To: design team
Subject: kick-off, robotic lawn mower for sports grounds and parks

Groundskeepers want large lawns cut little and often, unattended, so that staff are free for other work. We will build a battery-driven robotic lawn mower, 300 a year.

Mowing
- Cut at least 550 mm wide.
- Cutting height from 25 to 55 mm, in steps of no more than 8 mm, set without tools.
- Rises of 25 mm under part of the cut must not be scalped, at any height setting.
- Climb 25% slopes; reach 2.5 km/h on the flat.
- Run 2.5 hours per charge at an average draw of 150 W.

Size
- Within 1.1 m long, 1.1 m wide and 0.5 m high, to pass site gates and low barriers.
- No more than 42 kg, for a two-person lift.

Existing equipment
- The charging dock has two sprung contacts that meet the mower's right side, 156 and 192 mm above the ground. It gives 29.2 V and 5 A. Each contact needs a landing at least 100 mm long.
- Our buried boundary wire marks the lawn's edge.
- Position and faults are reported over the mobile network.

Safety and environment
- IEC 60335-2-107 applies.
- The stop button, lifting the body, tipping, or opening the cover must each cut power to all drives without relying on software.
- A shoe pushed under the edge must not reach a blade.
- It must notice obstacles ahead, and feel a touch anywhere round its edge.
- It lives outdoors, in rain and wet clippings.
- It will meet kerbs at full speed. Count this as 860 N rearward on one front wheel.

Service
- A fleet mechanic must reach blades, wheels and battery with hand tools.

Processes and suppliers are open.

The designer's answer:

**One wide cut or several**

The width and the bumps pull against each other. A single 550 mm disc is simple, but a 25 mm rise under one side lifts or scalps the whole width. Two discs of about 280 mm halve the problem. I take three circles of 226 mm, each on its own floating head. Their centres lie 212 mm apart across the mower, so the cut is 2 × 212 + 226 = 650 mm, with 14 mm of overlap.

Overlapping circles can't stand in one row. I set the outer heads 110 mm ahead, which puts neighbouring centres √(212² + 110²) = 239 mm apart and leaves 13 mm between the circles. The heads swing fore and aft as they rise. With an outer head high and the centre one at its lowest setting, the stagger shrinks to 88 mm and the gap, at the blades' corners, to just under 3 mm. It is small, but still a gap.

Each head must rise without tilting. A single 110 mm arm would tip its disc by about 40° over the travel. A vertical slide would stay level, but clippings would get into it. Two 110 mm links with pivots 44 mm apart form a parallelogram: level, and with only plain bushes to keep clean. A head weighs about 13 N by estimate. A tension spring across the parallelogram pulls 29 N at a middle setting, and lifts 29 × 44/133 = 9.6 N of that. A ribbed plate, free to turn under each disc, can then slide over a rise with only a few newtons on the turf.

The disc carries three pivoting blades, which fold back when they hit something. At 3,000 rpm a 3 g blade pulls 0.003 × 0.096 × 314² = 28 N on its screw. Each disc sits directly on the spindle of its motor, which is enclosed in a turned case. The motor is rated at 50 W, which is 0.16 N·m at that speed.

**One height for three heads**

Separate adjusters could disagree and leave stripes. Instead, an arm on each head rests on one plate across the mower, bolted to a 19 mm shaft. Turning the shaft 35° takes all three from 22 to 65 mm. The heads can always rise off the plate, by at least 30 mm. A lever and a flat rod with eight holes set the shaft, and a spring plunger under the hatch locks it. A motor could do this, but nobody asked for remote adjustment.

**Driving and steering**

Two driven rear wheels and two front castors turn on the spot. A steered axle needs room to turn, and tracks scuff turf. At the 42 kg limit on a 25% slope, gravity takes 100 N and rolling in grass, at a tenth of the weight, 40 N. With 360 mm wheels that is 140/2 × 0.18 = 12.6 N·m each. An 80 W motor gives 0.255 N·m at 3,000 rpm; through 68:1 at about 75% efficiency that becomes 13 N·m. The wheel turns at 44 rpm, or 3.0 km/h.

Shorted motor windings and gearing only slow the wheels, so they alone would let a mower that is switched off on a steep slope roll. Each wheel motor therefore has a spring-applied brake at its inner end, 40 mm across and 30 mm long. On a 25% slope gravity asks 100/2 × 0.18/68 = 0.13 N·m of each; the brake holds 0.25 N·m. Its coil is fed only while the second motor relay's coil is live, so whatever opens the relays also sets the brakes. A mower that is switched off can't be pushed, and has to be carried.

I don't hang the wheel on the gearbox's 12 mm shaft, since knocks would then go into the gearbox. A 17 mm stub axle runs in two 6003 bearings in its own housing, and the wheel is dished over that housing. The tyre's middle lies 13 mm outside the outer bearing's. Three times half the limit weight is 618 N, which puts 618 × 35/22 = 980 N on that bearing, against a static rating of about 3.2 kN.

**A frame that is also the electronics box**

A folded channel of 3 mm 5052 aluminium, 112 mm wide and 96 mm high, lies on the axle line. The gearmotors fill its ends. With their brakes they reach to 127 mm from the middle, so five equal driver boards, 247 mm over all, fit between them. End plates are screwed in and bedded in sealant, because welding would pull the gearbox and bearing seats out of line. Two 25.4 mm square tubes run forward to folded cross members, which carry heads and castors. Aluminium sleeves keep the bolts from crushing the tubes.

The kerb sizes the castor brackets, which are 8 mm thick. 860 N at the castor's axle, 142 mm below the middle of the bracket's upper plate, makes 122 N·m. Over the 92 × 8 mm section that is 124 MPa; across the front bolt holes, with 79 mm left, it reaches 122,000 × 6/(79 × 8²) = 145 MPa. 304 stainless, at about 205 MPa, holds that; 5052, at about 160 MPa, would have only a tenth in hand. At 6.35 mm the holes would see 228 MPa, and even the stainless could take a set.

At each side a 6.35 mm aluminium guard runs round the outer blades, from 30 to 80 mm above the ground.

**Skin, touch and lifting**

At 300 a year, an injection tool for a metre-long shell makes no sense. The shell is vacuum-formed ABS, 3.5 mm thick, with flanks that lean in so it leaves its male tool. Folded sheet and turned bar make most of the rest. I keep moulding for wheels, tyres, free plates, bumper, sonar sleeves and control case, where ribs or curved sections earn a tool.

A contact ribbon in the EPDM bumper feels touch all round, and two sonar transducers look ahead. The shell stands on four rubber mounts, each on a 20 mm pin that can rise 10 mm in an acetal guide. A bump shears the rubber; a lift draws up the pin, whose magnet then releases a sealed reed switch. Lift, tilt, hatch and stop-button contacts lie in series with the coils of two relays, so any one cuts all five drives.

**Energy and wiring**

The dock's 29.2 V suits eight lithium iron phosphate cells, 25.6 V nominal. At 15 Ah they hold 384 Wh, or 2.56 hours at 150 W. Rated motor current is 2 × 4 + 3 × 2.5 = 15.5 A. The disc motors could peak at 5 A each, but all five motors would then leave only 1 A of the battery's 30 A, which the electronics need. I set the disc drivers to 4.8 A: the peak is 2 × 7 + 3 × 4.8 = 28.4 A, which leaves 0.5 A for the brakes and 1.1 A for the electronics. Two stainless strips on the right flank meet the dock.

The boundary coil sits in the nose on a plastic bracket, away from metal sheet. The modem's antennas lie under the plastic shell. Head cables arch to sealed sockets on the beam with slack for the travel, and the shell's leads meet in one plug. Foam gaskets seal the beam and control case; washers at the screws stop the foam at two thirds of its thickness.

**Building and servicing it**

The beam comes first, then rails, members, brackets and guards, then wheel drives and boards. Heads are built on the bench and pinned on. The beam is closed, the control case and battery go in, and the dressed shell is lowered on its pins. The shell comes off with four screws and one plug, two of the screws and the plug being reached through the hatch. Wheels and battery are then open. Blade screws come out from below, through notches in the free plates.

**Check against the brief**

- Cutting width: met, 650 mm.
- Height: met, 22 to 65 mm in steps of 6.1 mm, without tools.
- Rises of 25 mm: the travel is there, at least 30 mm. At the lowest setting, 22 mm, the blades reach 21 mm past the free plate, so a steep 25 mm rise meets them before the plate can lift the head: missed there. At the next setting, 28 mm, they pass only 3 mm above such a rise, which scalps it too. The free plate needs narrow toes that reach past the blades' tips, to meet the rise first; neighbouring heads' toes must share the 13 mm between the circles. Whether they press grass down uncut has to be tested. Gentler rises are to be tested.
- Slope: to be tested. At the mass limit it asks 12.6 of the rated 13 N·m, with rolling drag and gearbox efficiency both assumed; 22 N·m is there for short peaks. If the drag proves higher, gearing of up to 81:1 still gives 2.5 km/h. Grip on wet grass is open too, and the driven wheels' share of the weight has to be worked out for it. Parked there, each wheel asks 9 N·m of a brake that holds 17 N·m, by calculation.
- Speed: met by calculation, 3.0 km/h.
- Run time: 2.56 hours by calculation, with no reserve for ageing. Three disc motors at their rated 2.5 A draw 192 W before the wheels turn, so this holds only for light, frequent cutting. The brakes take 11 W of the 150. Once the cells have lost more than 9 of their 384 Wh, 2.5 hours are missed, so the battery must be larger before release, with its room and mass worked out anew. To be tested.
- Size: met, about 970 × 1,000 × 450 mm.
- Mass: 36.7 kg planned; the pieces may add up to about 38.7 kg, without the free plates' toes, the comb and the larger battery that are still missing. To be weighed with them.
- Dock: met, contact heights as given and 127 mm landings.
- Boundary wire and mobile reporting: provided, to be tested.
- Power cut-off and obstacle sensing: provided. The lift switches should open 6 to 7 mm up. To be tested.
- Shoe: the sides are guarded. In front, past the guards' ends, blades run only about 120 mm inside the rim, within a shoe's reach: missed there. This is the weakest point and needs a comb of upright fingers, from guard to guard ahead of the blades, which stops a shoe but lets the grass through; its way past the swivelling castors has to be worked out. The rest of IEC 60335-2-107 is to be tested.
- Kerb: met at the castor bracket by calculation, with 145 MPa at its bolt holes against about 205 MPa. The bought castor is rated at 80 kg, or 785 N, of downward load, which doesn't cover this blow: it needs its maker's proof for 860 N rearward, or a stronger one in its place. The frame's tubes, members and bolts still need their sums. The bought castor and the frame are unproven, and to be tested.
- Rain: to be tested.
- Service: met with hand tools, though wheels and battery need the shell off.

The model still lacks the free plates' toes, the comb and the larger battery, and the design must not be released without them.

design.py (build123d, millimetres) builds the pieces and their assembly, and ends with product, the parts list, where each made piece names the folder of its shop programs. Its other words: bodies: what moves as one, the first standing still; joins: how the copies of a body hold; joints: a tree, each at 0 in the pose drawn; stops: copies that meet at the end of a range; loops: pins that close a linkage; couples: gears, screws, belts and cables; rolls: how it runs on the floor; springs: their two ends; cables: drawn only; order: each copy with the way it comes from, and how far; show: about six seconds of the product at work; along: threaded on before the wire is fixed; yearly: how many are made in a year; spec: the ratings, loads, sizes and flows of such a product; drives: what moves each axis. Part 1 of 5:

FILE: design.py
"""Commercial robotic mower with three floating heads. X points forward, Y left, Z up; the origin is on the ground under the drive axle."""

import math
from functools import cache

from build123d import *


LENGTH, WIDTH, HEIGHT = 970, 1000, 450

# Shell: an elliptic flank that leans in, cut off by the tail, the crest and the deck
RIM_Z, WALL, EDGE_R = 80, 3.5, 14
WIDEST_X, HALF_L, HALF_W = 50, 678, 488
LEAN, BOW = 0.072, 0.0004
RIDGE = [(-222, 30), (-216, 150), (-202, 280), (-148, 385), (-98, 437), (-64, 456), (-22, 441), (120, 402), (330, 347), (560, 290), (770, 221)]  # poles of the side line over the wheels
TROUGH = [(-222, 30), (-216, 150), (-202, 280), (-152, 385), (-112, 427), (-86, 440), (-46, 406), (120, 333), (330, 288), (560, 268), (770, 219)]  # and between them
TROUGH_HALF, RIDGE_Y = 120, 430
# Bumper, outward of the rim and up from it: a slot for the shell, a channel for the contact ribbon, a lip below
BUMPER = [(-2.1, 28), (3, 28), (7.5, 23), (9, 14), (9.3, 3), (12, 0.5), (12, -5), (6.8, -5), (6.4, 14), (5.2, 21), (3, 24.5), (1, 24.5), (2.3, 0), (2.4, -2.5),
          (-6, -2.5), (-6.6, 10), (-4.2, 10), (-3.5, 0), (0, 0)]
RIBBON = [(2.2, 1), (5.2, 1.2), (4.5, 15.2), (1.5, 15)]
# Hatch and its sonar hood
HATCH_T, HATCH_GAP, HATCH_R, HATCH_TILT = 3, 2.5, 25, 11.1
HATCH_REAR, HATCH_SIDE, HATCH_CORNER, HATCH_FRONT = (-148, 268), (20, 252), (184, 206), 222
HOOD_H, HOOD_BACK, HOOD_BROW, HOOD_FOOT = 54, -85, 122, 186
HOOD_HALF, HOOD_FLAT, HOOD_SWEEP, HOOD_RAKE = 195, 55, 40, 40
LIP_FROM, LIP_TO, LIP_HALF, LIP_H = 198, 218, 75, 8  # the front edge is lifted for the fingers
SCOOP_X, SCOOP_D, SCOOP_DEEP, SCOOP_EDGE_R, DRAIN = 240, 72, 14, 4, 4  # the finger scoop in the deck ahead of it
SONAR_Y, SONAR_D, SONAR_HOLE, SONAR_L = 38, 25, 29, 16
SONAR_SLEEVE = [(SONAR_D, 2), (33, 2), (34, 0), (SONAR_HOLE, 0), (SONAR_HOLE, -19), (16, -19), (16, -SONAR_L - 1), (SONAR_D, -SONAR_L - 1)]
LEDGE, SEAL_W, SEAL_T = 30, 8, 3.5  # the shell's ledge under the hatch, and the seal on it
HINGE_YS, HINGE_BACK, HINGE_PAD_W, HINGE_PAD_T, HINGE_HOLE, HATCH_OPEN = (-100, -50, 50, 100), 5, 14, 5.6, 6, 100  # four hinges hold three times the hatch's 1.5 N m
HINGE_NUT = [(4, 2.8), (HINGE_HOLE - 0.05, 2.8, 0.3), (HINGE_HOLE - 0.05, 0), (14, 0, 0.3), (14, -1.5), (4, -1.5)]  # tapped M4, and flat enough for the gap under the hatch
CATCH_X, CATCH_Y, CATCH_D, CATCH_HOLE, CATCH_H, STRIKE_T = 203, 100, 15, 15.08, 5, 1.52
INTERLOCK_X, INTERLOCK_Y, INTERLOCK_MAGNET, INTERLOCK_AHEAD = 113, -217, (10, 2), 7  # a reed switch under the ledge, and its magnet on the hatch
# Charging strips on the right flank
STRIP_X, STRIP_ZS, STRIP_W, STRIP_RISE = 36, (156, 192), 18, 17
STRIP_END, STRIP_STUD, STRIP_HEEL, STRIP_TOP = 112, 102, 88, 64
STUD_HOLE = 9  # wide, since a strip's two studs lean together
STOP_BUTTON_X, SPLITTER_X, SPLITTER_Y, SPLITTER = -176, -172, -85, (24, 60, 16, 4)  # on the tail
LOOM_CLIP, LOOM_EYE, FLANK_CLIP_X, TAIL_CLIPS, HOOD_CLIP_X = (19, 19, 1.5, 2), (7.5, 4.5), -130, ((-204, -360), (-186, -230)), 20  # inside the shell
LEDGE_CLIP_XS, LEDGE_CLIP_Y = (30, -150), -250  # for the interlock's lead

# Sheet, bend radii and holes
THIN, THICK, HEAVY, PLATE, STOUT = 1.9, 3.04, 4.76, 6.35, 8
BEND_R = {THIN: 2, THICK: 4, HEAVY: 6, PLATE: 10, STOUT: 10}
FOAM_T, M6_WASHER = 2.4, (6.4, 12, 1.6)
GASKET = M6_WASHER[2]  # a washer at each screw lets the foam be squeezed by a third
CLEAR = {3: 3.4, 4: 4.5, 5: 5.5, 6: 6.6, 8: 9, 12: 12.5}
CLINCH_HOLE, STANDOFF_HOLE, STANDOFF_H = {3: 4.2, 4: 5.4, 5: 6.4}, 4.2, 10
GLAND_HOLE, SOCKET_HOLE, SENSOR_HOLE = 12.2, 20.5, 10.2
GLAND_BORE, REDUCED_BORE = 6.6, 5  # the thin leads of the antennas and the pickup take a gland with a reducing seal

# Drive beam
AXLE_Z, BEAM_X, BEAM_Y, BEAM_H, LID_X = 180, 56, 330, 48, 79
BEAM_TOP, RAIL_TOP = AXLE_Z + BEAM_H, AXLE_Z - BEAM_H
LID_TOP = BEAM_TOP + GASKET + THIN
LID_SCREW_X, CASE_SCREW_YS, PLAIN_SCREW_YS, POST_Y = 70, (-120, -40, 40, 120), (-205, 205), 290
LID_HOLES = [(side * LID_SCREW_X, y) for y in (*CASE_SCREW_YS, *PLAIN_SCREW_YS, -POST_Y, POST_Y) for side in (-1, 1)]
SOCKET_Z, HEAD_SOCKET_YS, SENSOR_YS, LID_SOCKET_X, LID_SOCKET_Y = 204, (-240, -40, 240), (-80, 50, 80), -36, 248
GROMMET_Y, END_T = 104, 7.94
BEAM_LIP, END_EAR, END_TAB = 4, 16, 20  # the channel runs on past each end plate, whose two ears and tab stop in its notches
END_SCREW_X, END_SCREW_ZS, END_TAP = 34, (-26, 16), 12

# Wheel drive, along the axle and outward from the end plate's face; turned outlines are (diameter, z, chamfer)
GEAR_RATIO, GEAR_D, GEAR_L, MOTOR_D, MOTOR_L, BRAKE_D, BRAKE_L = 68, 52, 80, 57, 85, 40, 30
GEAR_SPIGOT, GEAR_PCD, GEAR_SHAFT, GEAR_SHAFT_END, GEAR_KEY = 32, 40, 12, 14, (4, 14, 2.5)
HOUSING_PILOT, PILOT_DEPTH, HOUSING_PCD, HOUSING_FLANGE = 56, 3.5, 72, 8
O_RING, O_RING_SEAT, O_RING_DEEP = (56, 1.5), 59.6, 1.15  # under each axle housing and each head's lid
AXLE_D, AXLE_BORE, AXLE_BEARING_W, AXLE_BEARING_ZS, SPACER_L = 17, 35, 10, (20, 42), 12
AXLE_GROOVE, AXLE_SEAL_Z = (37, 52, 1.6), 62
HUB_Z, WEB_Z, HUB_END, WHEEL_PCD, WHEEL_PILOT = 64, 74, 90, 58, 30
AXLE_KEY, AXLE_KEY_Z, AXLE_TAP, AXLE_SOCKET = (5, 20, 3), 76, 22, 18  # key: width, length, depth in the shaft
SOCKET_D, RUN_OUT_D, RUN_OUT_Z = GEAR_SHAFT + 0.1, 5, GEAR_SHAFT_END + 1  # the play takes up the two pilots' offset; the keyway runs out in a cross hole
HOUSING = [(AXLE_BORE, AXLE_SEAL_Z, 0.8), (46, AXLE_SEAL_Z, 1), (46, HOUSING_FLANGE), (86, HOUSING_FLANGE, 1), (86, 0, 0.5), (HOUSING_PILOT - 0.05, 0),
           (HOUSING_PILOT - 0.05, -3, 0.5), (50, -3), (50, 4), (28, 4, 0.5), (28, AXLE_BEARING_ZS[0]), (AXLE_BORE, AXLE_BEARING_ZS[0])]
AXLE = [(0, HUB_END - 1), (AXLE_D, HUB_END - 1, 0.8), (AXLE_D, AXLE_BEARING_ZS[0]), (22, AXLE_BEARING_ZS[0], 0.3), (22, -2, 0.5), (SOCKET_D, -2, 0.5),
        (SOCKET_D, AXLE_SOCKET), (0, AXLE_SOCKET)]
SPACER = [(AXLE_D + 0.05, SPACER_L, 0.4), (22, SPACER_L, 0.6), (22, 0, 0.6), (AXLE_D + 0.05, 0, 0.4)]
HUB = [(AXLE_D + 0.02, HUB_END, 0.4), (WHEEL_PILOT - 0.1, HUB_END, 0.8), (WHEEL_PILOT - 0.1, WEB_Z), (75, WEB_Z, 0.8), (75, HUB_Z, 0.8), (AXLE_D + 0.02, HUB_Z, 0.4)]
# Wheel and tyre
WHEEL_D, TYRE_FROM, TYRE_TO, SEAT_DS, WEB_T, RIBS, RIB_T = 360, 30, 90, (330, 328), 4, 12, 2.6
WHEEL = [(WHEEL_PILOT, WEB_Z), (77, WEB_Z), (78, 56), (83, 56), (84, WEB_Z), (321, WEB_Z), (322.6, TYRE_FROM - 3), (338, TYRE_FROM - 3), (338, TYRE_FROM),
         (SEAT_DS[0], TYRE_FROM), (SEAT_DS[1], TYRE_TO), (322, TYRE_TO), (321.4, WEB_Z + WEB_T), (WHEEL_PILOT, WEB_Z + WEB_T)]
TYRE = [(SEAT_DS[0], TYRE_FROM), (WHEEL_D - 2, TYRE_FROM, 3), (WHEEL_D, (TYRE_FROM + TYRE_TO) / 2), (WHEEL_D - 2, TYRE_TO, 3), (SEAT_DS[1], TYRE_TO)]
LUGS, NOTCH_W, NOTCH_L, NOTCH_DEEP = 30, 16, 25, 5

# Cutting head, up from the blades' plane
HEAD_Y, CUT_R, BLADE_R, DISC_D, DISC_Z = 212, 113, 86, 190, 1.5
BLADE_L, BLADE_W, BLADE_T, BLADE_HOLE, BLADE_BEVEL, BLADE_LAND, BLADE_SHOULDER, BLADE_THREAD = 36, 18, 0.61, 7.3, 20, 0.1, 1.6, 6
SPINDLE_D, SPINDLE_BORE, SPINDLE_BEARING_W = 10, 26, 8
PLATE_BEARING_Z, LOWER_BEARING_Z, UPPER_BEARING_Z, STATOR_Z, SHIELD_Z, SHIELD_T, CASE_TOP = -12, 20, 58, 38, 66, 4, 88
SPINDLE_KEY, SPINDLE_KEY_Z, SPINDLE_TAP = (3, 10, 1.8), 11, 11
DISC_TOP, DISC_PILOT, DISC_PCD, YOKE_PCD, LEAD_HOLE, LEAD_R = DISC_Z + THICK, 20, 32, 68, 8.1, 20.5
CASE_GROOVE, PLATE_GROOVE = (55, SHIELD_Z + SHIELD_T, 2.15), (27.2, PLATE_BEARING_Z + SPINDLE_BEARING_W, 1.3)
CASE = [(O_RING_SEAT, CASE_TOP), (75, CASE_TOP, 0.5), (75, CASE_TOP - 10, 0.5), (60, CASE_TOP - 10), (60, 30), (48, 24), (48, 12, 0.5), (42, 12, 0.5), (42, 17),
        (22, 17, 0.5), (22, LOWER_BEARING_Z), (SPINDLE_BORE, LOWER_BEARING_Z), (SPINDLE_BORE, 32, 0.5), (48.4, 32), (48.4, STATOR_Z), (50.05, STATOR_Z),
        (50.05, SHIELD_Z, 0.3), (52, SHIELD_Z), (52, CASE_TOP - O_RING_DEEP, 0.5), (O_RING_SEAT, CASE_TOP - O_RING_DEEP)]
SHIELD = [(22, SHIELD_Z + SHIELD_T, 0.3), (51.97, SHIELD_Z + SHIELD_T, 0.3), (51.97, SHIELD_Z, 0.3), (32, SHIELD_Z), (32, UPPER_BEARING_Z, 0.5),
          (SPINDLE_BORE - 0.01, UPPER_BEARING_Z, 0.5), (SPINDLE_BORE - 0.01, SHIELD_Z), (22, SHIELD_Z)]
SPINDLE = [(0, SHIELD_Z + 0.5), (SPINDLE_D, SHIELD_Z + 0.5, 0.5), (SPINDLE_D, UPPER_BEARING_Z), (14.5, UPPER_BEARING_Z, 0.3), (14.5, STATOR_Z + 10),
           (25.96, STATOR_Z + 10, 0.5), (25.96, STATOR_Z - 2), (28, STATOR_Z - 2, 0.3), (28, STATOR_Z - 5, 0.3), (14.5, STATOR_Z - 5),
           (14.5, LOWER_BEARING_Z + SPINDLE_BEARING_W, 0.3), (SPINDLE_D, LOWER_BEARING_Z + SPINDLE_BEARING_W), (SPINDLE_D, PLATE_BEARING_Z + 0.5, 0.5),
           (0, PLATE_BEARING_Z + 0.5)]
DISC_HUB = [(SPINDLE_D + 0.02, LOWER_BEARING_Z, 0.3), (15, LOWER_BEARING_Z), (15, 16), (40, 16, 0.5), (40, 11), (50, 11, 0.5), (50, DISC_TOP, 0.5),
            (DISC_PILOT - 0.2, DISC_TOP), (DISC_PILOT - 0.2, 0.5, 0.5), (15, 0.5), (15, PLATE_BEARING_Z + SPINDLE_BEARING_W),
            (SPINDLE_D + 0.02, PLATE_BEARING_Z + SPINDLE_BEARING_W, 0.3)]
FREE_PLATE = [(SPINDLE_BORE - 0.06, -1.5, 0.4), (32, -1.5), (32.5, -12.5), (170, -8), (184, -6.5), (184, -8.5), (172, -10.6), (31, -15.2), (28, -17), (22, -17),
              (22, PLATE_BEARING_Z), (SPINDLE_BORE - 0.06, PLATE_BEARING_Z)]
PLATE_NOTCH = 14  # a blade's screw comes out through it
PLATE_RIBS, PLATE_RIB_T, PLATE_RIB = 12, 1.8, [(31, -14), (31, -3), (160, -8.8), (160, -10)]
YOKE_Y, YOKE_X, PIVOT_ZS, PIN_HOLE = 42, 40, (28, 72), 6.2
YOKE_TOP, ARM_Z, ARM_STEP, ARM_FOOT, ARM_W, ARM_PAST, ARM_TOE, ARM_FORK = CASE_TOP + THICK, 122, 46, 64, 30, 7, 12, 20

# Suspension: the links lie level at a cut of LINK_LEVEL
LINK_L, LINK_LEVEL, LINK_EYE, LINK_BACK, LINK_WEB = 110, 88, 16, 13, (20, 48)
BUSH_Y = YOKE_Y + THICK + 0.6
LINK_Y, PIN_GRIP, SPRING_Y = BUSH_Y + 1, 8.2, 58
# A spring carries most of its head's weight at every setting; its lengths are taken between the pins, and its initial tension is in N
SPRING_D, SPRING_WIRE, SPRING_COILS, SPRING_FREE, SPRING_TENSION, HOOK_D = 11, 1.3, 54, 86, 8, 6
PIN_GROOVE = (5, -0.75, 0.75)
LINK_PIN = [(0, PIN_GRIP + 2), (10, PIN_GRIP + 2), (10, PIN_GRIP), (5.94, PIN_GRIP), (5.94, -2.4, 0.4), (0, -2.4)]
# A spring pulls well outside the leg that carries its pin, so that pin is a stud: a lock nut draws its shoulder onto the leg
SPRING_PIN_THREAD, SPRING_PIN_HOLE, SPRING_PIN_TOP, SPRING_PIN_FLATS = 4, 4.2, 28, (8, 4)  # flats: across, high
SPRING_PIN = [(0, SPRING_PIN_TOP), (10, SPRING_PIN_TOP), *LINK_PIN[2:4], (LINK_PIN[3][0], THICK), (SPRING_PIN_THREAD, THICK), (SPRING_PIN_THREAD, -6.4, 0.5), (0, -6.4)]
HOOK_GROOVE = (HOOK_D, SPRING_Y - YOKE_Y - 6, 12)
CUT_LOW, CUT_HIGH, SETTINGS, SETTING, OVERTRAVEL, UNDERTRAVEL = 22, 65, 8, 4, 30, 1.5
CUTS = [CUT_LOW + (CUT_HIGH - CUT_LOW) * k / (SETTINGS - 1) for k in range(SETTINGS)]
CUT = CUTS[SETTING]

# Frame
RAIL, RAIL_WALL, RAIL_Y, RAIL_FROM, RAIL_TO = 25.4, 2, 106, -185, 540
CRUSH_D, CRUSH_WALL, CRUSH_HOLE = 9.525, 1.2, 9.8  # sleeves keep the bolts from crushing the rails
FRONT_X, CENTRE_X, FRONT_HALF, CENTRE_HALF, MEMBER_H, MEMBER_W, BRACKET_DEEP = 490, 380, 322, 122, 56, 50, 18
MEMBER_TOP, MEMBER_BOLT_XS, BRACKET_BOLT_Y, BRACKET_BOLT_Z = RAIL_TOP + MEMBER_H, (20, 38), 20, 28
BRACKET_DOWEL, BRACKET_DOWEL_Y, BRACKET_DOWEL_Z, DOWEL_PRESS, DOWEL_PLAY = (4, 8), 28, 16, 0.02, 0.2  # two dowels hold each head level within 0.2 degrees
BEAM_BOLT_XS, TRAY_BOLT_XS = (-22, 22), (-160, -105)
HEADS = {"right": (FRONT_X, -HEAD_Y), "centre": (CENTRE_X, 0), "left": (FRONT_X, HEAD_Y)}  # where each bracket meets its cross member
CASTOR_X, CASTOR_Y, CASTOR_Z, CASTOR_W, CASTOR_ROOT, CASTOR_DROP = 585, 140, 128, 64, 92, 60
CASTOR_BOLT_YS = (RAIL_Y, 2 * CASTOR_Y - RAIL_Y)  # the inner bolts go through the rail
DEFLECTOR = [(FRONT_X + 38, 240), (FRONT_X, 294), (FRONT_X, 332), (FRONT_X - 50, 358), (BEAM_X, 322), (BEAM_X, 270)]  # round the outer blades, and back to the beam
DEFLECTOR_ZS, DEFLECTOR_BOLT_Y, DEFLECTOR_BOLT_ZS = (30, 80), 310, (18, 38)  # too low for a toe
STAY_ZS, STAY_RISE, STAY_SCREW_Y, STAY_SCREW_ZS = (142, 182), (60, 190), 282, (152, 172)  # its tail climbs to the beam between these distances from it
MOUNT_X, MOUNT_Y, POST_H, POST_W, BLOCK_D, BLOCK_TAP = 29, 215, 104, 60, 50.8, 23
BLOCK_GAP, BLOCK_DOWEL, BLOCK_DOWEL_Y, BLOCK_DOWEL_OUT = 0.25, (3, 8), 15, 1.4  # two dowels place each block in blind holes of the shell
SLEEVE_D, SLEEVE_WALL = 12.7, 2  # the tube of the castors' sleeves

# Lift sensors, down from the top of the sheet that carries them: each of the shell's four mounts stands on a pin, which slides in a guide
LIFT, LIFT_D, LIFT_HEAD, LIFT_HOLE, LIFT_GUIDE = 10, 20, 8, 21, (28, 54, 35)
LIFT_BORE, LIFT_END, LIFT_SCREWS = LIFT_D + 0.2, -THICK - LIFT_GUIDE[2] - LIFT, [(8, -21), (-8, 21)]
LIFT_WAIST, CROSS_SCREW_Z = (13, -25, 17), -12  # at the rear, a screw's tip in the waist ends the lift; at the front, a washer under the pin
LIFT_PIN = [(0, LIFT_HEAD), (30, LIFT_HEAD, 0.5), (30, 0, 0.5), (LIFT_D, 0), (LIFT_D, LIFT_END, 3), (0, LIFT_END)]
LIFT_MAGNET, LIFT_MAGNET_Z, LIFT_POCKET, LIFT_TAP = (6, 10), -28, 6.1, 16
REED, REED_EAR, REED_PITCH, REED_PILOT, REED_Y, REED_Z = (23, 7, 6), 3, 14, (2.3, 8), 5.5, -26.5  # the pin's magnet holds it shut, and lets go 6 to 7 mm up

# What the frame carries
CLIP_X, CLIP_REACH = 27, 9.5
PICKUP_X, PICKUP_BOX, PICKUP_EAR, NOSE_BOLT_X, NOSE_BOLT_Y, COIL = 645, (46, 46, 34), 30, 30, 14, (24, 26, 1)
PICKUP_T = 8  # the bracket is plastic: metal under the coil would screen it
BATTERY_X, BATTERY, PAD_T, STRAP_W, STRAP_BOLT_Y = -132.5, (95, 260, 120), 6, 40, 150
BATTERY_PLAY, BUFFER, BATTERY_Z = GASKET, (36, 12), RAIL_TOP + THIN + 0.7 * PAD_T  # the strap squeezes the foam pad

# Height setting
SHAFT_X, SHAFT_Z, SHAFT_D, SHAFT_HALF = 110, 166, 19.05, 240
STOP_REACH, BEAD_R, STOP_DROP = 70, 5, SHAFT_D / 2 + THICK / 2
LIP_L, LIP_T, LIP_GRIP, LIP_LEAD = 10, 1.25, 0.25, 1  # the stop edge's lips, which stand closer than the plate is thick
STOP_BOLT_YS, LEVER_BOLT_YS, LEVER_Y, LEVER_PIN = (-220, -140, -60, 60), (163, 183), 146, (25, 112)
PIVOT_BLOCK, PIVOT_BORE, PIVOT_BOLT_X, EDGE_HALF = (50, 19, 54), 19.2, 17, SHAFT_HALF - 4
GUIDE_X, GUIDE_Z, PLUNGER_UP, INDEX_HOLE, INDEX_BOLT_X, INDEX_BOLT_Y = -10, 275, 17, 5.2, 16, 170

# Control case and boards
BOX_X, BOX_Y, BOX_H, BOX_WALL, BOX_FLANGE_Y, BOX_FLANGE_T, BOX_DRAFT, BOX_PORT_Z = 60, 125, 70, 2.5, 137, 3, 2, 42
BOX_Z = LID_TOP + GASKET
DISPLAY_Y, DISPLAY_DROP, WINDOW, KEYPAD_Y, KEYPAD, KEYPAD_TAIL, MAIN_SWITCH_Y = -27, 8.1, (44, 98, 3), 72, (70, 77, 1), 28, -98
MODEM, MODEM_Y, MODEM_EAR, ANTENNA, ANTENNA_Y = (50, 40, 12), 80, 30, (46, 14, 4), 232
BATTERY_PORT_X, SHELL_PORT_X, ANTENNA_PORT_YS = -26, 26, (60, 95)
ROCKER_SEAL_T, ROCKER_SEAT = 1.5, 1.1  # the main switch's gasket, free and squeezed
TILT_Y, TILT_SWITCH, TILT_EAR = -104, (20, 18, 1), 15
VOLTS, BOARD_T, MAIN_BOARD, MAIN_HOLES = 25.6, 1.6, (98, 172), [(x, y) for x in (-43, 43) for y in (-80, 0, 80)]
DRIVER_BOARD, DRIVER_YS, DRIVER_HOLES = (101, 47), (-100, -50, 0, 50, 100), [(x, y) for x in (-40, 40) for y in (-19, 19)]
MAIN_PLUGS = {"battery": (-24, -77), "switch": (0, -77), "tilt": (16, -79), "shell": (41, -52), "display": (-42, -26), "keypad": (-42, 18), "modem": (42, 18),
              "pickup": (42, 40), "front left": (42, 54), "front right": (42, 66), "rear left": (1, 79), "rear right": (-9, 79), "motors": (-24, 77), "bus": (16, 78)}
PHASE_VIA, PHASE_VIAS, FUSE_PEG, FUSE_AT = 1.6, [(12 * k + 3.4, 6.05) for k in range(3)], 2.4, (-27.6, -56)
DRIVER_PLUGS = {"power in": (-34, 6.3), "power out": (-44.5, 6.3), "bus in": (-23, -19), "bus out": (-45, -8.7), "phases": (44, 0), "hall": (28, -19)}


# Frameless motor 50 x 8, bought
FRAMELESS_MOTOR_OD = 50  # stator's outer diameter
FRAMELESS_MOTOR_STACK = 8  # length of the lamination stack
FRAMELESS_MOTOR_LEN = 16  # stator's length over both end windings
FRAMELESS_MOTOR_GAP_D = 35  # stator's inner diameter
FRAMELESS_MOTOR_GAP = 0.6  # air gap between rotor and stator
FRAMELESS_MOTOR_BORE = 26  # rotor's bore
FRAMELESS_MOTOR_RIM = 1.6  # bare rim on the stack's end faces, outside the windings
FRAMELESS_MOTOR_SLOTS = 18  # stator slots
FRAMELESS_MOTOR_POLES = 20  # rotor poles
FRAMELESS_MOTOR_HALL = 3  # Hall sensors, hung from a board over the upper windings down to the rotor's magnets; 0 if none
FRAMELESS_MOTOR_BOARD = 2.5  # height that the sensor board adds at +z
FRAMELESS_MOTOR_WIRE = 1.4  # phase lead's outer diameter
# Swivel castor 100, bought
STEM_CASTOR_D = 100  # wheel diameter
STEM_CASTOR_W = 32  # tread width
STEM_CASTOR_H = 128  # height from the floor to the head's top
STEM_CASTOR_OFF = 36  # axle's distance from the swivel axis
STEM_CASTOR_HEAD = 50  # swivel head diameter
STEM_CASTOR_CUP = 5  # height of the head's fixed cup
STEM_CASTOR_T = 2.5  # sheet thickness of the fork
STEM_CASTOR_KING = 12  # diameter of the king pin
STEM_CASTOR_STEM = 12  # stem diameter, 0 for a bolt hole
STEM_CASTOR_STEML = 25  # stem length above the head, 0 for a bolt hole
STEM_CASTOR_PITCH = 1.75  # thread pitch, 0 for a plain stem or a bolt hole
STEM_CASTOR_HOLE = 0  # bolt hole through the head, 0 for a stem
STEM_CASTOR_HUB = 36  # room between the fork's legs, the hub's length
STEM_CASTOR_AXLE = 8  # axle diameter
STEM_CASTOR_BRAKE = 0  # 1 with a brake pedal, 0 without
STEM_CASTOR_REACH = 86.0  # farthest reach behind the swivel axis: the wheel or the pedal
# Index plunger M10, bought
INDEX_PLUNGER_D = 10  # body's thread
INDEX_PLUNGER_PITCH = 1  # thread pitch, fine
INDEX_PLUNGER_PIN = 5  # pin diameter, hardened, -0.02 to -0.05
INDEX_PLUNGER_TRAVEL = 5  # the pin stands out by, and draws back by
INDEX_PLUNGER_THREAD = 17  # thread length under the hexagon
INDEX_PLUNGER_AF = 13  # hexagon across flats
INDEX_PLUNGER_HEX = 6  # hexagon height
INDEX_PLUNGER_KNOB = 21  # knob diameter
INDEX_PLUNGER_KNOBH = 20  # knob height
# Torque hinge, bought
TORQUE_HINGE_L = 40  # length along the pin
TORQUE_HINGE_W = 40  # width, open flat
TORQUE_HINGE_T = 5  # leaf thickness
TORQUE_HINGE_K = 11  # barrel diameter
TORQUE_HINGE_PIN = 5  # pin diameter
TORQUE_HINGE_HAND = 1  # 1 left: the fixed leaf at the left, seen from the front with the longer barrel at the bottom; -1 right
TORQUE_HINGE_SPLIT = 24.8  # length of the fixed leaf's barrel
TORQUE_HINGE_PX = 25  # screw pitch across the pin
TORQUE_HINGE_PY = 25  # screw pitch along the pin
TORQUE_HINGE_HOLE = 4.3  # screw hole
TORQUE_HINGE_SINK = 8.6  # countersink diameter
# Stop button, bought
EMERGENCY_STOP_D = 22  # threaded body in the hole
EMERGENCY_STOP_COLLAR = 29.5  # collar diameter
EMERGENCY_STOP_COLLAR_H = 11  # collar height
EMERGENCY_STOP_HEAD = 40  # mushroom head diameter
EMERGENCY_STOP_HEAD_H = 19  # head height
EMERGENCY_STOP_RISE = 39  # head's top above the panel, without a key
EMERGENCY_STOP_TRAVEL = 5  # travel to the latch
EMERGENCY_STOP_KEY_D = 0  # lock barrel in the head, 0 for twist release
EMERGENCY_STOP_PANEL = 2  # panel thickness that it is drawn for
EMERGENCY_STOP_MAX_PANEL = 5  # thickest panel
EMERGENCY_STOP_NUT = 29  # fixing ring diameter
EMERGENCY_STOP_NUT_H = 6  # fixing ring height
EMERGENCY_STOP_DEEP = 47  # depth behind the panel's front, without solder tabs
EMERGENCY_STOP_BLOCK_W = 10  # width of one contact block
EMERGENCY_STOP_BLOCK_L = 38  # length of the contact blocks
EMERGENCY_STOP_BLOCKS = 2  # contact blocks side by side
EMERGENCY_STOP_SCREW = 5.5  # head of a terminal screw, turned from behind (0: solder tabs)
EMERGENCY_STOP_TERM_W = 0  # solder tab's width (0: screw terminals)
EMERGENCY_STOP_TERM_T = 0  # solder tab's thickness
EMERGENCY_STOP_TERM_L = 0  # solder tab's length
# Display module, bought
LCD_MODULE_W = 98  # width of the board
LCD_MODULE_H = 60  # height of the board
LCD_MODULE_PCB = 1.6  # thickness of the board
LCD_MODULE_HX = 93  # screw holes, apart along x
LCD_MODULE_HY = 55  # screw holes, apart along y
LCD_MODULE_HOLE = 3  # screw hole
LCD_MODULE_BEZEL_W = 96.8  # metal frame, width
LCD_MODULE_BEZEL_H = 39.5  # metal frame, height
LCD_MODULE_FRONT = 7.6  # metal frame's face over the board
LCD_MODULE_VIEW_W = 77  # viewing area, width
LCD_MODULE_VIEW_H = 25.2  # viewing area, height
LCD_MODULE_COLS = 20  # characters in a line (1: one field of dots)
LCD_MODULE_LINES = 4  # lines (1: one field of dots)
LCD_MODULE_CELL_W = 2.95  # width of a character, or of the field of dots
LCD_MODULE_CELL_H = 4.75  # height of a character, or of the field of dots
LCD_MODULE_STEP_X = 3.55  # character to character
LCD_MODULE_STEP_Y = 5.35  # line to line
LCD_MODULE_PINS = 16  # holes in the pin row, 2.54 apart
LCD_MODULE_PIN_X = -39.0  # pin 1, from the middle
LCD_MODULE_PIN_Y = 27.5  # pin row, from the middle
# Shaft seal, bought
SHAFT_SEAL_D = 22  # shaft diameter
SHAFT_SEAL_OD = 35  # outer diameter, of the housing's bore
SHAFT_SEAL_W = 7  # width
SHAFT_SEAL_DUST = 0  # dust lips: 0 for type A, 1 for type AS
# Rubber mount, bought
RUBBER_BUFFER_D = 30  # diameter
RUBBER_BUFFER_H = 30  # height over the plates, without studs
RUBBER_BUFFER_THREAD = 8  # thread, major diameter
RUBBER_BUFFER_PLATE = 2  # thickness of the plates
RUBBER_BUFFER_LOW_STUD = [20]  # stud below the lower plate, none in kind C
RUBBER_BUFFER_LOW_NUT = []  # depth of the tapped hole in the lower plate, none in kinds A and B
RUBBER_BUFFER_TOP_STUD = [20]  # stud above the upper plate, none in kinds B and C
RUBBER_BUFFER_TOP_NUT = []  # depth of the tapped hole in the upper plate, none in kind A
# Flanged bush, bought
FLANGED_BUSH_BORE = 6  # shaft diameter
FLANGED_BUSH_OD = 8  # housing bore
FLANGED_BUSH_L = 4  # length in all, flange included
FLANGED_BUSH_FLANGE = 12  # flange diameter
FLANGED_BUSH_T = 1  # flange thickness
FLANGED_BUSH_CH = 0.5  # length of the lead-in outside
# Bore circlips DIN 472, bought
AXLE_CLIP, SHIELD_CLIP, PLATE_CLIP = (1.5, 5.4, 3.4, 2.5, 6.8), (2, 6.7, 4.7, 2.5, 7.6), (1.2, 4.7, 2.8, 2, 5.3)  # thickness, lugs, width, plier holes, gap
# Grommet, bought
RUBBER_GROMMET_HOLE = 25  # hole in the panel
RUBBER_GROMMET_T = 2  # panel thickness
RUBBER_GROMMET_BORE = 19  # bore, for the cable
RUBBER_GROMMET_OD = 31  # flange diameter
RUBBER_GROMMET_F = 2  # flange thickness, each side
RUBBER_GROMMET_H = 6  # height over all
RUBBER_GROMMET_SKIN = 0  # skin that closes the bore at the outer face, 0 if open
# Ring terminal, bought
RING_TERMINAL_HOLE = 5.3  # hole in the ring
RING_TERMINAL_B = 9.5  # ring's outer diameter
RING_TERMINAL_T = 0.8  # ring thickness
RING_TERMINAL_F = 7.3  # from the stud's axis to the sleeve
RING_TERMINAL_BARREL = 4.0  # barrel's outer diameter; its bore is BARREL - 2 T
RING_TERMINAL_BARRELL = 4.8  # barrel length
# P-clip, bought
P_CLIP_NYLON_D = 3  # diameter of the cable or bundle that it holds
P_CLIP_NYLON_W = 10  # width of the band
P_CLIP_NYLON_T = 1.2  # thickness of the band
P_CLIP_NYLON_BEND = 1  # inner radius of the upper leg's bend
P_CLIP_NYLON_HOLE = 4.4  # screw hole
P_CLIP_NYLON_HX = 9.5  # from the cable's axis to the screw
P_CLIP_NYLON_END = 14.5  # from the cable's axis to the legs' end
# Main switch, bought
ROUND_ROCKER_SWITCH_HOLE = 23  # hole in the panel
ROUND_ROCKER_SWITCH_BEZEL = 26  # bezel's diameter
ROUND_ROCKER_SWITCH_LIP = 2.2  # bezel's height above the panel
ROUND_ROCKER_SWITCH_PANEL_MIN = 0.8  # thinnest panel
ROUND_ROCKER_SWITCH_PANEL_MAX = 3.6  # thickest panel, with the squeezed gasket
ROUND_ROCKER_SWITCH_DEPTH = 17  # body behind the panel's front, without terminals
ROUND_ROCKER_SWITCH_BALL = 19.2  # rocker's diameter
ROUND_ROCKER_SWITCH_TIP = 10  # rocker's tilt to either side
ROUND_ROCKER_SWITCH_TABS = [(0, -3.5), (0, 3.5)]  # terminals' places
ROUND_ROCKER_SWITCH_TAB = 6.3  # terminals' width
ROUND_ROCKER_SWITCH_TAB_T = 0.8  # terminals' thickness
ROUND_ROCKER_SWITCH_TAB_L = 8  # terminals' length
# Bonded seal, bought
BONDED_SEAL_ID = 6.7  # inside of the rubber lip
BONDED_SEAL_OD = 11  # outside
BONDED_SEAL_T = 1  # thickness of the steel ring
BONDED_SEAL_WEB = 8.25  # inside of the steel ring
BONDED_SEAL_LIP = 0.15  # the lip stands out by this on each side, free


UP, DOWN, AHEAD, BACK, LEFT, RIGHT = (0, 0, 1), (0, 0, -1), (1, 0, 0), (-1, 0, 0), (0, 1, 0), (0, -1, 0)
ON_BASE, UNDER = (Align.CENTER, Align.CENTER, Align.MIN), (Align.CENTER, Align.CENTER, Align.MAX)
FLIP = Rot(180, 0, 0)


def facing(origin, up, x=None):
    """A place whose z axis points along up."""
    return Plane(origin=origin, z_dir=up, x_dir=x or (LEFT if abs(Vector(up).normalized().X) > 0.9 else AHEAD)).location


def point(place, x=0, y=0, z=0):
    return (place * Pos(x, y, z)).position


def ring(pcd, count, start=0):
    return [(pcd / 2 * math.cos(math.radians(start + 360 * k / count)), pcd / 2 * math.sin(math.radians(start + 360 * k / count))) for k in range(count)]


def corners(outline):
    """The (radius, z) corners of a turned outline, its chamfers cut."""
    spots, out = [Vector(c[0] / 2, c[1]) for c in outline], []
    for k, corner in enumerate(outline):
        if len(corner) == 2:
            out.append(spots[k])
        else:
            out += [spots[k] + (spots[(k + step) % len(spots)] - spots[k]).normalized() * corner[2] for step in (-1, 1)]
    return [(round(p.X, 4), round(p.Y, 4)) for p in out]


def flat_face(points):
    return Face(Wire.make_polygon([(*p, 0) for p in points]))


def half_section(outline):
    return Plane.XZ * flat_face(corners(outline))


def groove(diameter, z, width, to):
    """The section of a groove that reaches from its floor's diameter to another."""
    return half_section([(diameter, z), (to, z), (to, z + width), (diameter, z + width)])


def folded(points, thickness):
    """The section of a folded sheet: one face runs through the points, the metal lies to their left."""
    path = [Vector(p) for p in points]
    lefts = [Vector(a.Y - b.Y, b.X - a.X).normalized() for a, b in zip(path, path[1:])]
    mitres = [lefts[0], *((a + b) / (1 + a.dot(b)) for a, b in zip(lefts, lefts[1:])), lefts[-1]]
    other = [p + m * thickness for p, m in zip(path, mitres)]
    face = Face(Wire.make_polygon(path + other[::-1]))
    for k in range(1, len(path) - 1):
        outer, inner = (path[k], other[k]) if lefts[k - 1].cross(lefts[k]).Z > 0 else (other[k], path[k])
        for corner, radius in ((inner, BEND_R[thickness]), (outer, BEND_R[thickness] + thickness)):
            face = face.fillet_2d(radius, [face.vertices().sort_by_distance(corner)[0]])
    return face


def rounded(points, radius):
    face = flat_face(points)
    return face.fillet_2d(radius, face.vertices())


def solve(function, low, high):
    """Where a rising function passes zero."""
    for _ in range(30):
        middle = (low + high) / 2
        low, high = (middle, high) if function(middle) < 0 else (low, middle)
    return low


# The skin


def ease(t):
    t = min(max(t, 0), 1)
    return t * t * (3 - 2 * t)


def ramp(t, blend=0.25):
    """Rises from 0 to 1 on a straight line with rounded ends."""
    t = min(max(t, 0), 1)
    return 1 - ramp(1 - t, blend) if t > 0.5 else (t * t / (2 * blend) if t < blend else t - blend / 2) / (1 - blend)


@cache
def side_line(y):
    share = ease((abs(y) - TROUGH_HALF) / (RIDGE_Y - TROUGH_HALF))
    poles = [(xt + (xr - xt) * share, y, zt + (zr - zt) * share) for (xr, zr), (xt, zt) in zip(RIDGE, TROUGH)]
    spans = len(poles) - 3
    return Edge.make_bspline(poles, [0] * 3 + [k / spans for k in range(spans + 1)] + [1] * 3, 3).geom_adaptor()


@cache
def deck_point(t, y):
    """The shell's outer face, from the foot of the tail (t = 0) over the crest to the nose (t = 1)."""
    return Vector(side_line(y).Value(t))


@cache
def normal(surface, t, y):
    here = surface(t, y)
    return (surface(t + 1e-4, y) - here).cross(surface(t, y + 0.01) - here).normalized()


@cache
def hatch_point(t, y):
    """The hatch's inner face: it follows the deck, and its hood rises forward to a steep front."""
    p, rake = deck_point(t, y), math.radians(HOOD_RAKE)
    foot = HOOD_FOOT - HOOD_SWEEP * (y / HOOD_HALF) ** 2
    rise = HOOD_H * ease((p.X - HOOD_BACK) / (HOOD_BROW - HOOD_BACK)) * ramp((foot - p.X) / (HOOD_FOOT - HOOD_BROW)) * ease((HOOD_HALF - abs(y)) / (HOOD_HALF - HOOD_FLAT))
    lip = LIP_H * ease((p.X - LIP_FROM) / (LIP_TO - LIP_FROM)) * ease(1 - abs(y) / LIP_HALF)
    return p + normal(deck_point, t, y) * (HATCH_GAP + lip) + Vector(math.sin(rake), 0, math.cos(rake)) * rise


def deck_t(x, y, out=0.0):
    return solve(lambda t: (deck_point(t, y) + normal(deck_point, t, y) * out).X - x, 0, 0.99)


def on_surface(surface, t, y, out=0.0):
    """A place on a surface, z out of it and x along it toward the nose."""
    up = normal(surface, t, y)
    return facing(surface(t, y) + up * out, up, Vector(LEFT).cross(up))


def on_deck(x, y, out=0.0):
    return on_surface(deck_point, deck_t(x, y, out), y, out)


def lofted(surface, ts, ys, out, inner=None):
    """A loft through side lines: all that lies under the surface, or the layer between two offsets of it."""
    wires = []
    for y in ys:
        rows = [[surface(t, y) + normal(surface, t, y) * depth for t in ts] for depth in ((out,) if inner is None else (out, inner))]
        if y in (ys[0], ys[-1]):
            rows = [[Vector(p.X, y, p.Z) for p in row] for row in rows]
        ends = [Vector(p.X, p.Y, 10) for p in (rows[0][0], rows[0][-1])] if inner is None else [rows[1][0], rows[1][-1]]
        under = Edge.make_line(*ends) if inner is None else Edge.make_spline(rows[1], parameters=ts)
        wires.append(Wire([Edge.make_spline(rows[0], parameters=ts), Edge.make_line(rows[0][-1], ends[1]), under, Edge.make_line(ends[0], rows[0][0])]))
    return Solid.make_loft(wires)


def flank_axes(z, out=0.0):
    """The half axes of the flank's ellipse at a height."""
    high = z - RIM_Z
    inset = LEAN * high + BOW * high**2 - out * math.hypot(1, LEAN + 2 * BOW * high)
    return HALF_L - inset, HALF_W - inset


def flank_point(x, z):
    """The right flank's outer face."""
    long, wide = flank_axes(z)
    return Vector(x, -wide * math.sqrt(1 - ((x - WIDEST_X) / long) ** 2), z)


@cache
def skin(out, foot):
    flank = Solid.make_loft([Wire([Edge.make_ellipse(*flank_axes(z, out), Plane((WIDEST_X, 0, z), BACK, UP))]) for z in range(50, 491, 110)])
    body = (flank & lofted(deck_point, [k / 48 for k in range(49)], range(-520, 521, 40), out)).solid()
    body = body.fillet(EDGE_R + out, [edge for edge in body.edges() if edge.bounding_box().max.Z > 150])
    radius = (SCOOP_D**2 / 4 + SCOOP_DEEP**2) / (2 * SCOOP_DEEP)
    body = (body - on_deck(SCOOP_X, 0) * Pos(0, 0, radius - SCOOP_DEEP) * Rot(0, -90, 0) * Sphere(radius - out)).solid()
    body = body.fillet(SCOOP_EDGE_R + WALL + out, body.faces().filter_by(GeomType.SPHERE).edges())
    return body.split(Plane.XY.offset(foot)).solid()


HATCH_TS = [0.22 + k / 80 for k in range(39)] + [0.705 + k / 300 for k in range(38)]
HATCH_YS = range(-300, 301, 25)


def hatch_plan(shrink=0, along=lambda x, y: x):
    (xr, yr), (xs, ys), (xc, yc), (xf, _) = ((along(x, y), y) for x, y in (HATCH_REAR, HATCH_SIDE, HATCH_CORNER, (HATCH_FRONT, 0)))
    with BuildSketch() as plan:
        with BuildLine():
            Line((xr, -yr), (xr, yr))
            for side in (1, -1):
                ThreePointArc((xr, side * yr), (xs, side * ys), (xc, side * yc))
            ThreePointArc((xc, yc), (xf, 0), (xc, -yc))
        make_face()
        if shrink:
            offset(amount=-shrink, kind=Kind.INTERSECTION)
        fillet(plan.vertices(), HATCH_R + LEDGE / 2 - shrink)
    return plan.sketch


def levelled(x, y):
    """A spot of the hatch's rim, when the hatch is laid on its front and rear edges."""
    return on_deck(x, y, HATCH_GAP).position.rotate(Axis.Y, -HATCH_TILT)


def hatch_outline():
    """What the router cuts, with the hatch so laid; it runs out past the rear edge."""
    return hatch_plan(along=lambda x, y: levelled(x, y).X - 3 * (x == HATCH_REAR[0]))


TAIL_X = deck_point(solve(lambda t: deck_point(t, 0).Z - RIM_Z, 0, 0.3), 0).X


def round_rim(section):
    """A section, given outward of the shell's rim and up from it, swept all round."""
    with BuildSketch(Plane.XY.offset(RIM_Z)) as rim:
        with Locations((WIDEST_X, 0)):
            Ellipse(HALF_L, HALF_W, rotation=180)
        split(bisect_by=Plane.YZ.offset(TAIL_X))
        fillet(rim.vertices(), EDGE_R)
    start = Plane((TAIL_X, 0, RIM_Z), BACK, LEFT)
    return Solid.sweep(start * flat_face(section), rim.sketch.wire())


# The linkages


def link_angle(cut):
    """How far the links hang below level at a cutting height."""
    return math.degrees(math.asin((LINK_LEVEL - cut) / LINK_L))


def link_run(cut):
    return LINK_L * math.cos(math.radians(link_angle(cut)))


def shaft_angle(cut):
    """How far the stop plate is turned up for a cutting height."""
    return math.degrees(math.asin((cut + ARM_Z - BEAD_R - SHAFT_Z) / math.hypot(STOP_REACH, STOP_DROP)) + math.atan2(STOP_DROP, STOP_REACH))


def shaft_place(cut):
    return Pos(SHAFT_X, 0, SHAFT_Z) * Rot(0, -shaft_angle(cut), 0)


def rod_place(cut):
    """The height rod: its eye is on the lever, its slot runs back over the guide pin."""
    eye = point(shaft_place(cut), LEVER_PIN[0], 0, LEVER_PIN[1])
    return Pos(eye) * Rot(0, -math.degrees(math.atan2(eye.Z - GUIDE_Z, eye.X - GUIDE_X)), 0)


def on_rod(cut, up):
    spot = point(rod_place(cut).inverse(), GUIDE_X, 0, GUIDE_Z + up)
    return spot.X, spot.Z


SPRING_L = math.hypot(link_run(CUT), LINK_LEVEL - CUT + PIVOT_ZS[1] - PIVOT_ZS[0]) - HOOK_D

# Places on the shell
HINGE_STEP, HINGE_Y = TORQUE_HINGE_PX / 2, HINGE_YS[-1]
HATCH_OUT = HATCH_GAP + HATCH_T


def along_deck(t, y, out, distance):
    """The t that lies a distance further along the deck, or back along it."""
    spot = lambda at: deck_point(at, y) + normal(deck_point, at, y) * out
    return solve(lambda at: math.copysign((spot(at) - spot(t)).length, at - t) - distance, t - 0.1, t + 0.1)


LEAF_T = along_deck(deck_t(HATCH_REAR[0], HINGE_Y, HATCH_OUT), HINGE_Y, HATCH_OUT, HINGE_STEP - HINGE_BACK)
HATCH_LEAVES = [on_surface(deck_point, LEAF_T, y, HATCH_OUT) for y in HINGE_YS]
PAD_AT = solve(lambda t: point(on_surface(deck_point, t, HINGE_Y, HATCH_OUT), HINGE_STEP, 0, TORQUE_HINGE_K / 2).Z - point(HATCH_LEAVES[1], -HINGE_STEP, 0,
    TORQUE_HINGE_K / 2).Z, 0.1, LEAF_T)
HINGE_BEND = normal(deck_point, PAD_AT, HINGE_Y).get_angle(normal(deck_point, LEAF_T, HINGE_Y))
SHELL_LEAVES = [leaf * Pos(-HINGE_STEP, 0, TORQUE_HINGE_K / 2) * Rot(0, -HINGE_BEND, 0) * Pos(-HINGE_STEP, 0, -TORQUE_HINGE_K / 2) for leaf in HATCH_LEAVES]
HATCH_HOLES, SHELL_HOLES = ([leaf * Pos(0, side * TORQUE_HINGE_PY / 2) for leaf in leaves for side in (-1, 1)] for leaves in (HATCH_LEAVES, SHELL_LEAVES))
SONARS = [on_surface(hatch_point, deck_t((HOOD_FOOT + HOOD_BROW) / 2 - HOOD_SWEEP * (SONAR_Y / HOOD_HALF) ** 2, SONAR_Y), side * SONAR_Y, HATCH_T) for side in (-1, 1)]
STOP_BUTTON, CATCHES = on_deck(STOP_BUTTON_X, 0), [on_deck(CATCH_X, side * CATCH_Y) for side in (-1, 1)]


def strip_place(z):
    rear, front = (flank_point(STRIP_X + side * STRIP_STUD, z) for side in (-1, 1))
    along, out = (front - rear).normalized(), normal(flank_point, STRIP_X, z)
    return facing((rear + front) / 2, out - along * out.dot(along), along)


STRIPS = [strip_place(z) for z in STRIP_ZS]
STRIP_TILT = math.degrees(math.asin((normal(flank_point, STRIP_X + STRIP_STUD, STRIP_ZS[0]) - normal(flank_point, STRIP_X - STRIP_STUD, STRIP_ZS[0])).length / 2))
STRIP_FEET = [Pos(side * STRIP_STUD, 0, 0) * Rot(0, side * STRIP_TILT, 0) for side in (-1, 1)]
STUDS = [strip * foot for strip in STRIPS for foot in STRIP_FEET]
FLANK_CLIPS = [facing(flank_point(FLANK_CLIP_X, z) + inward * (WALL + 0.05), inward, Vector(AHEAD).cross(inward)) for z in STRIP_ZS
               for inward in [-normal(flank_point, FLANK_CLIP_X, z)]]
SHELL_CLIPS = FLANK_CLIPS + [on_deck(x, y, -WALL - 0.1) * FLIP for x, y in TAIL_CLIPS]
LEDGE_CLIPS = [on_deck(x, LEDGE_CLIP_Y, -WALL - 0.2) * FLIP * Rot(0, 0, 90) for x in LEDGE_CLIP_XS]
HOOD_CLIP = on_surface(hatch_point, deck_t(HOOD_CLIP_X, 0), 0, -0.1) * FLIP * Rot(0, 0, 90)
INTERLOCK, SCOOP_DRAIN = on_deck(INTERLOCK_X, INTERLOCK_Y), on_deck(SCOOP_X + 8, 0, 2 - SCOOP_DEEP)
FRONT_SEATS = [Pos(FRONT_X + MOUNT_X, side * MOUNT_Y, MEMBER_TOP) for side in (-1, 1)]
REAR_SEATS = [Pos(0, side * POST_Y, LID_TOP + POST_H + THICK) * Rot(0, 0, 180) for side in (-1, 1)]
SEATS = FRONT_SEATS + REAR_SEATS
MOUNTS = [seat * Pos(0, 0, LIFT_HEAD) for seat in SEATS]


def block_seat(mount):
    """Where the shell's inside lies over a mount: the block's height, its slant, and the way in which it falls."""
    base = point(mount, 0, 0, RUBBER_BUFFER_H)
    y = solve(lambda y: on_deck(base.X, y, -WALL).position.Y - base.Y, base.Y - 5, base.Y + 5)
    seat = on_deck(base.X, y, -WALL)
    up = seat.z_axis.direction
    return round(seat.position.Z - base.Z - BLOCK_GAP, 2), round(math.degrees(math.acos(up.Z)), 1), math.degrees(math.atan2(up.Y, up.X))


def block_dowels(mount):
    """The dowels' places on a block's slanted face."""
    height, slant, _ = block_seat(mount)
    return [Pos(0, side * BLOCK_DOWEL_Y, height) * Rot(0, slant, 0) for side in (-1, 1)]


BLOCKS = [Pos(point(mount, 0, 0, RUBBER_BUFFER_H)) * Rot(0, 0, block_seat(mount)[2]) for mount in MOUNTS]
BLOCK_DOWELS = [block * dowel for block, mount in zip(BLOCKS, MOUNTS) for dowel in block_dowels(mount)]


def box_port(across, end):
    """A place on the control case's right end wall, or on its front wall."""
    lean = math.tan(math.radians(BOX_DRAFT))
    if end:
        return facing((across, BOX_PORT_Z * lean - BOX_Y, BOX_PORT_Z), (0, -1, lean), AHEAD)
    return facing((BOX_X - BOX_PORT_Z * lean, across, BOX_PORT_Z), (1, 0, lean), LEFT)


BOX_PORTS = [*((box_port(x, True), SOCKET_HOLE) for x in (BATTERY_PORT_X, SHELL_PORT_X)), *((box_port(y, False), GLAND_HOLE) for y in ANTENNA_PORT_YS)]
DISPLAY_POSTS = [(sx * LCD_MODULE_HY / 2, DISPLAY_Y + sy * LCD_MODULE_HX / 2) for sx in (-1, 1) for sy in (-1, 1)]
MODEM_POSTS = [(side * MODEM_EAR, MODEM_Y) for side in (-1, 1)]


# The shell and what it carries
SHELL_DRILLINGS = [(STUDS, STUD_HOLE), (SHELL_HOLES, HINGE_HOLE), (CATCHES, CATCH_HOLE), ([STOP_BUTTON], EMERGENCY_STOP_D + 0.5), ([SCOOP_DRAIN], DRAIN)]

HATCH_DRILLINGS = [(SONARS, SONAR_HOLE), (HATCH_HOLES, HINGE_HOLE)]


def make_shell():
    outside, inside = (skin(out, RIM_Z).faces().sort_by(Axis.Z) for out in (0, -WALL))
    rim, opening = Face(outside[0].outer_wire(), [inside[0].outer_wire()]), hatch_plan(LEDGE)
    with BuildPart() as shell:
        add(Solid(Shell([*outside[1:], rim, *inside[1:]])))
        extrude(opening, amount=500, dir=UP, mode=Mode.SUBTRACT)
        for places, diameter in SHELL_DRILLINGS:
            with Locations(*places):
                Cylinder(diameter / 2, 24, mode=Mode.SUBTRACT)
        with Locations(*BLOCK_DOWELS):
            Cylinder((BLOCK_DOWEL[0] + DOWEL_PLAY) / 2, 2 * (BLOCK_DOWEL_OUT + DOWEL_PLAY), mode=Mode.SUBTRACT)
    return shell.part


def make_hatch():
    sheet, plan = lofted(hatch_point, HATCH_TS, HATCH_YS, HATCH_T, 0), Rot(0, HATCH_TILT, 0) * hatch_outline()
    with BuildPart() as hatch:
        add(sheet)
        extrude(plan, amount=500, dir=Vector(UP).rotate(Axis.Y, HATCH_TILT), mode=Mode.INTERSECT)
        split(bisect_by=Plane.YZ.offset(HATCH_REAR[0]))
        for places, diameter in HATCH_DRILLINGS:
            with Locations(*places):
                Cylinder(diameter / 2, 14, mode=Mode.SUBTRACT)
    return hatch.part


def make_hatch_seal():
    layer = lofted(deck_point, [0.22 + k / 50 for k in range(31)], range(-280, 281, 40), SEAL_T, 0)
    band = hatch_plan(LEDGE - SEAL_W - 1).face().cut(hatch_plan(LEDGE - 1).face())
    with BuildPart() as seal:
        add(layer)
        extrude(band, amount=500, dir=UP, mode=Mode.INTERSECT)
    return seal.part


def make_bumper():
    with BuildPart() as bumper:
        add(round_rim(BUMPER))
    return bumper.part


def make_bumper_ribbon():
    with BuildPart() as ribbon:  # a cut length whose ends meet at the tail, drawn as a ring
        add(round_rim(RIBBON))
    return ribbon.part


def make_charging_strip():
    slope = math.tan(math.radians(STRIP_TILT))
    half = [(STRIP_TOP, STRIP_RISE), (STRIP_HEEL, (STRIP_STUD - STRIP_HEEL) * slope), (STRIP_END, (STRIP_STUD - STRIP_END) * slope)]
    with BuildPart() as strip:
        extrude(Plane.XZ * folded([(-x, z) for x, z in half[::-1]] + half, THIN), amount=STRIP_W / 2, both=True)
        fillet([edge for edge in strip.edges() if abs(edge.center().X) > STRIP_END - 1 and edge.length < THIN + 0.1], 4)
        with Locations(*STRIP_FEET):
            Hole(5 / 2, 2 * THIN)  # for M5 self-clinching studs
    return strip.part


def make_sonar_sleeve():
    with BuildPart() as boot:
        revolve(half_section(SONAR_SLEEVE), Axis.Z)
    return boot.part


def shell_block(mount):
    height, slant, _ = block_seat(mount)
    with BuildPart() as block:
        Cylinder(BLOCK_D / 2, height + BLOCK_D / 2, align=ON_BASE)
        split(bisect_by=Plane(Pos(0, 0, height) * Rot(0, slant, 0)), keep=Keep.BOTTOM)
        Hole(8 / 2, BLOCK_TAP)  # M8
        with Locations(*block_dowels(mount)):
            Hole((BLOCK_DOWEL[0] - DOWEL_PRESS) / 2, BLOCK_DOWEL[1] - BLOCK_DOWEL_OUT)
    return block.part


def make_front_block():
    return shell_block(MOUNTS[1])


def make_rear_block():
    return shell_block(MOUNTS[3])


def make_hinge_pad():
    """Brings the shell's leaf level with the hatch's."""
    with BuildPart() as pad:
        Box(HINGE_PAD_W, TORQUE_HINGE_L, HINGE_PAD_T, align=ON_BASE)
        with GridLocations(0, TORQUE_HINGE_PY, 1, 2):
            Hole(CLEAR[4] / 2)
    return pad.part


def make_hinge_nut():
    with BuildPart() as nut:
        revolve(half_section(HINGE_NUT), Axis.Z)
    return nut.part


def make_strike():
    with BuildPart() as strike:
        Cylinder(CATCH_D / 2, STRIKE_T, align=ON_BASE)
    return strike.part


# The frame
# An end plate's screws, on the channel's outside, with y up and z along the axle
END_SCREWS = [facing((side * BEAM_X, z, -END_T / 2), (side, 0, 0)) for side in (-1, 1) for z in END_SCREW_ZS]
END_SCREWS += [facing((side * END_SCREW_X, -BEAM_H, -END_T / 2), RIGHT) for side in (-1, 1)]
BEAM_ENDS = [facing((0, side * BEAM_Y, 0), (0, side, 0), (-side, 0, 0)) for side in (-1, 1)]
STAY_SCREWS = [(side * STAY_SCREW_Y, z) for side in (-1, 1) for z in STAY_SCREW_ZS]


def make_drive_beam():
    top, wall = BEAM_H - THICK, lambda y, z: facing((BEAM_X, y, z - AXLE_Z), AHEAD)
    section = folded([(-LID_X, top), (-BEAM_X, top), (-BEAM_X, -BEAM_H), (BEAM_X, -BEAM_H), (BEAM_X, top), (LID_X, top)], THICK)
    with BuildPart() as beam:
        extrude(Plane.XZ * section, amount=BEAM_Y + BEAM_LIP, both=True)
        with BuildSketch(*[Plane(end).offset(-END_T) for end in BEAM_ENDS]):
            with Locations((0, BEAM_H)):
                Rectangle(2 * LID_X + 2, 2 * END_EAR + 0.4)
            with Locations((0, -BEAM_H)):
                Rectangle(END_TAB + 0.4, 4 * THICK)
        extrude(amount=END_T + BEAM_LIP, mode=Mode.SUBTRACT)
        with Locations(*LID_HOLES):
            Hole(CLINCH_HOLE[5] / 2)
        with Locations(*[(x, side * RAIL_Y) for x in BEAM_BOLT_XS for side in (-1, 1)]):
            Hole(CLEAR[6] / 2)
        with Locations(*[(x, y + board) for board in DRIVER_YS for x, y in DRIVER_HOLES]):
            Hole(STANDOFF_HOLE / 2)
        for places, diameter in (([wall(y, SOCKET_Z) for y in HEAD_SOCKET_YS], SOCKET_HOLE), ([wall(y, SOCKET_Z) for y in SENSOR_YS], SENSOR_HOLE),
                                 ([wall(*spot) for spot in STAY_SCREWS], CLINCH_HOLE[5]), ([end * screw for end in BEAM_ENDS for screw in END_SCREWS], CLEAR[4])):
            with Locations(*places):
                Hole(diameter / 2, 2 * THICK)
    return beam.part
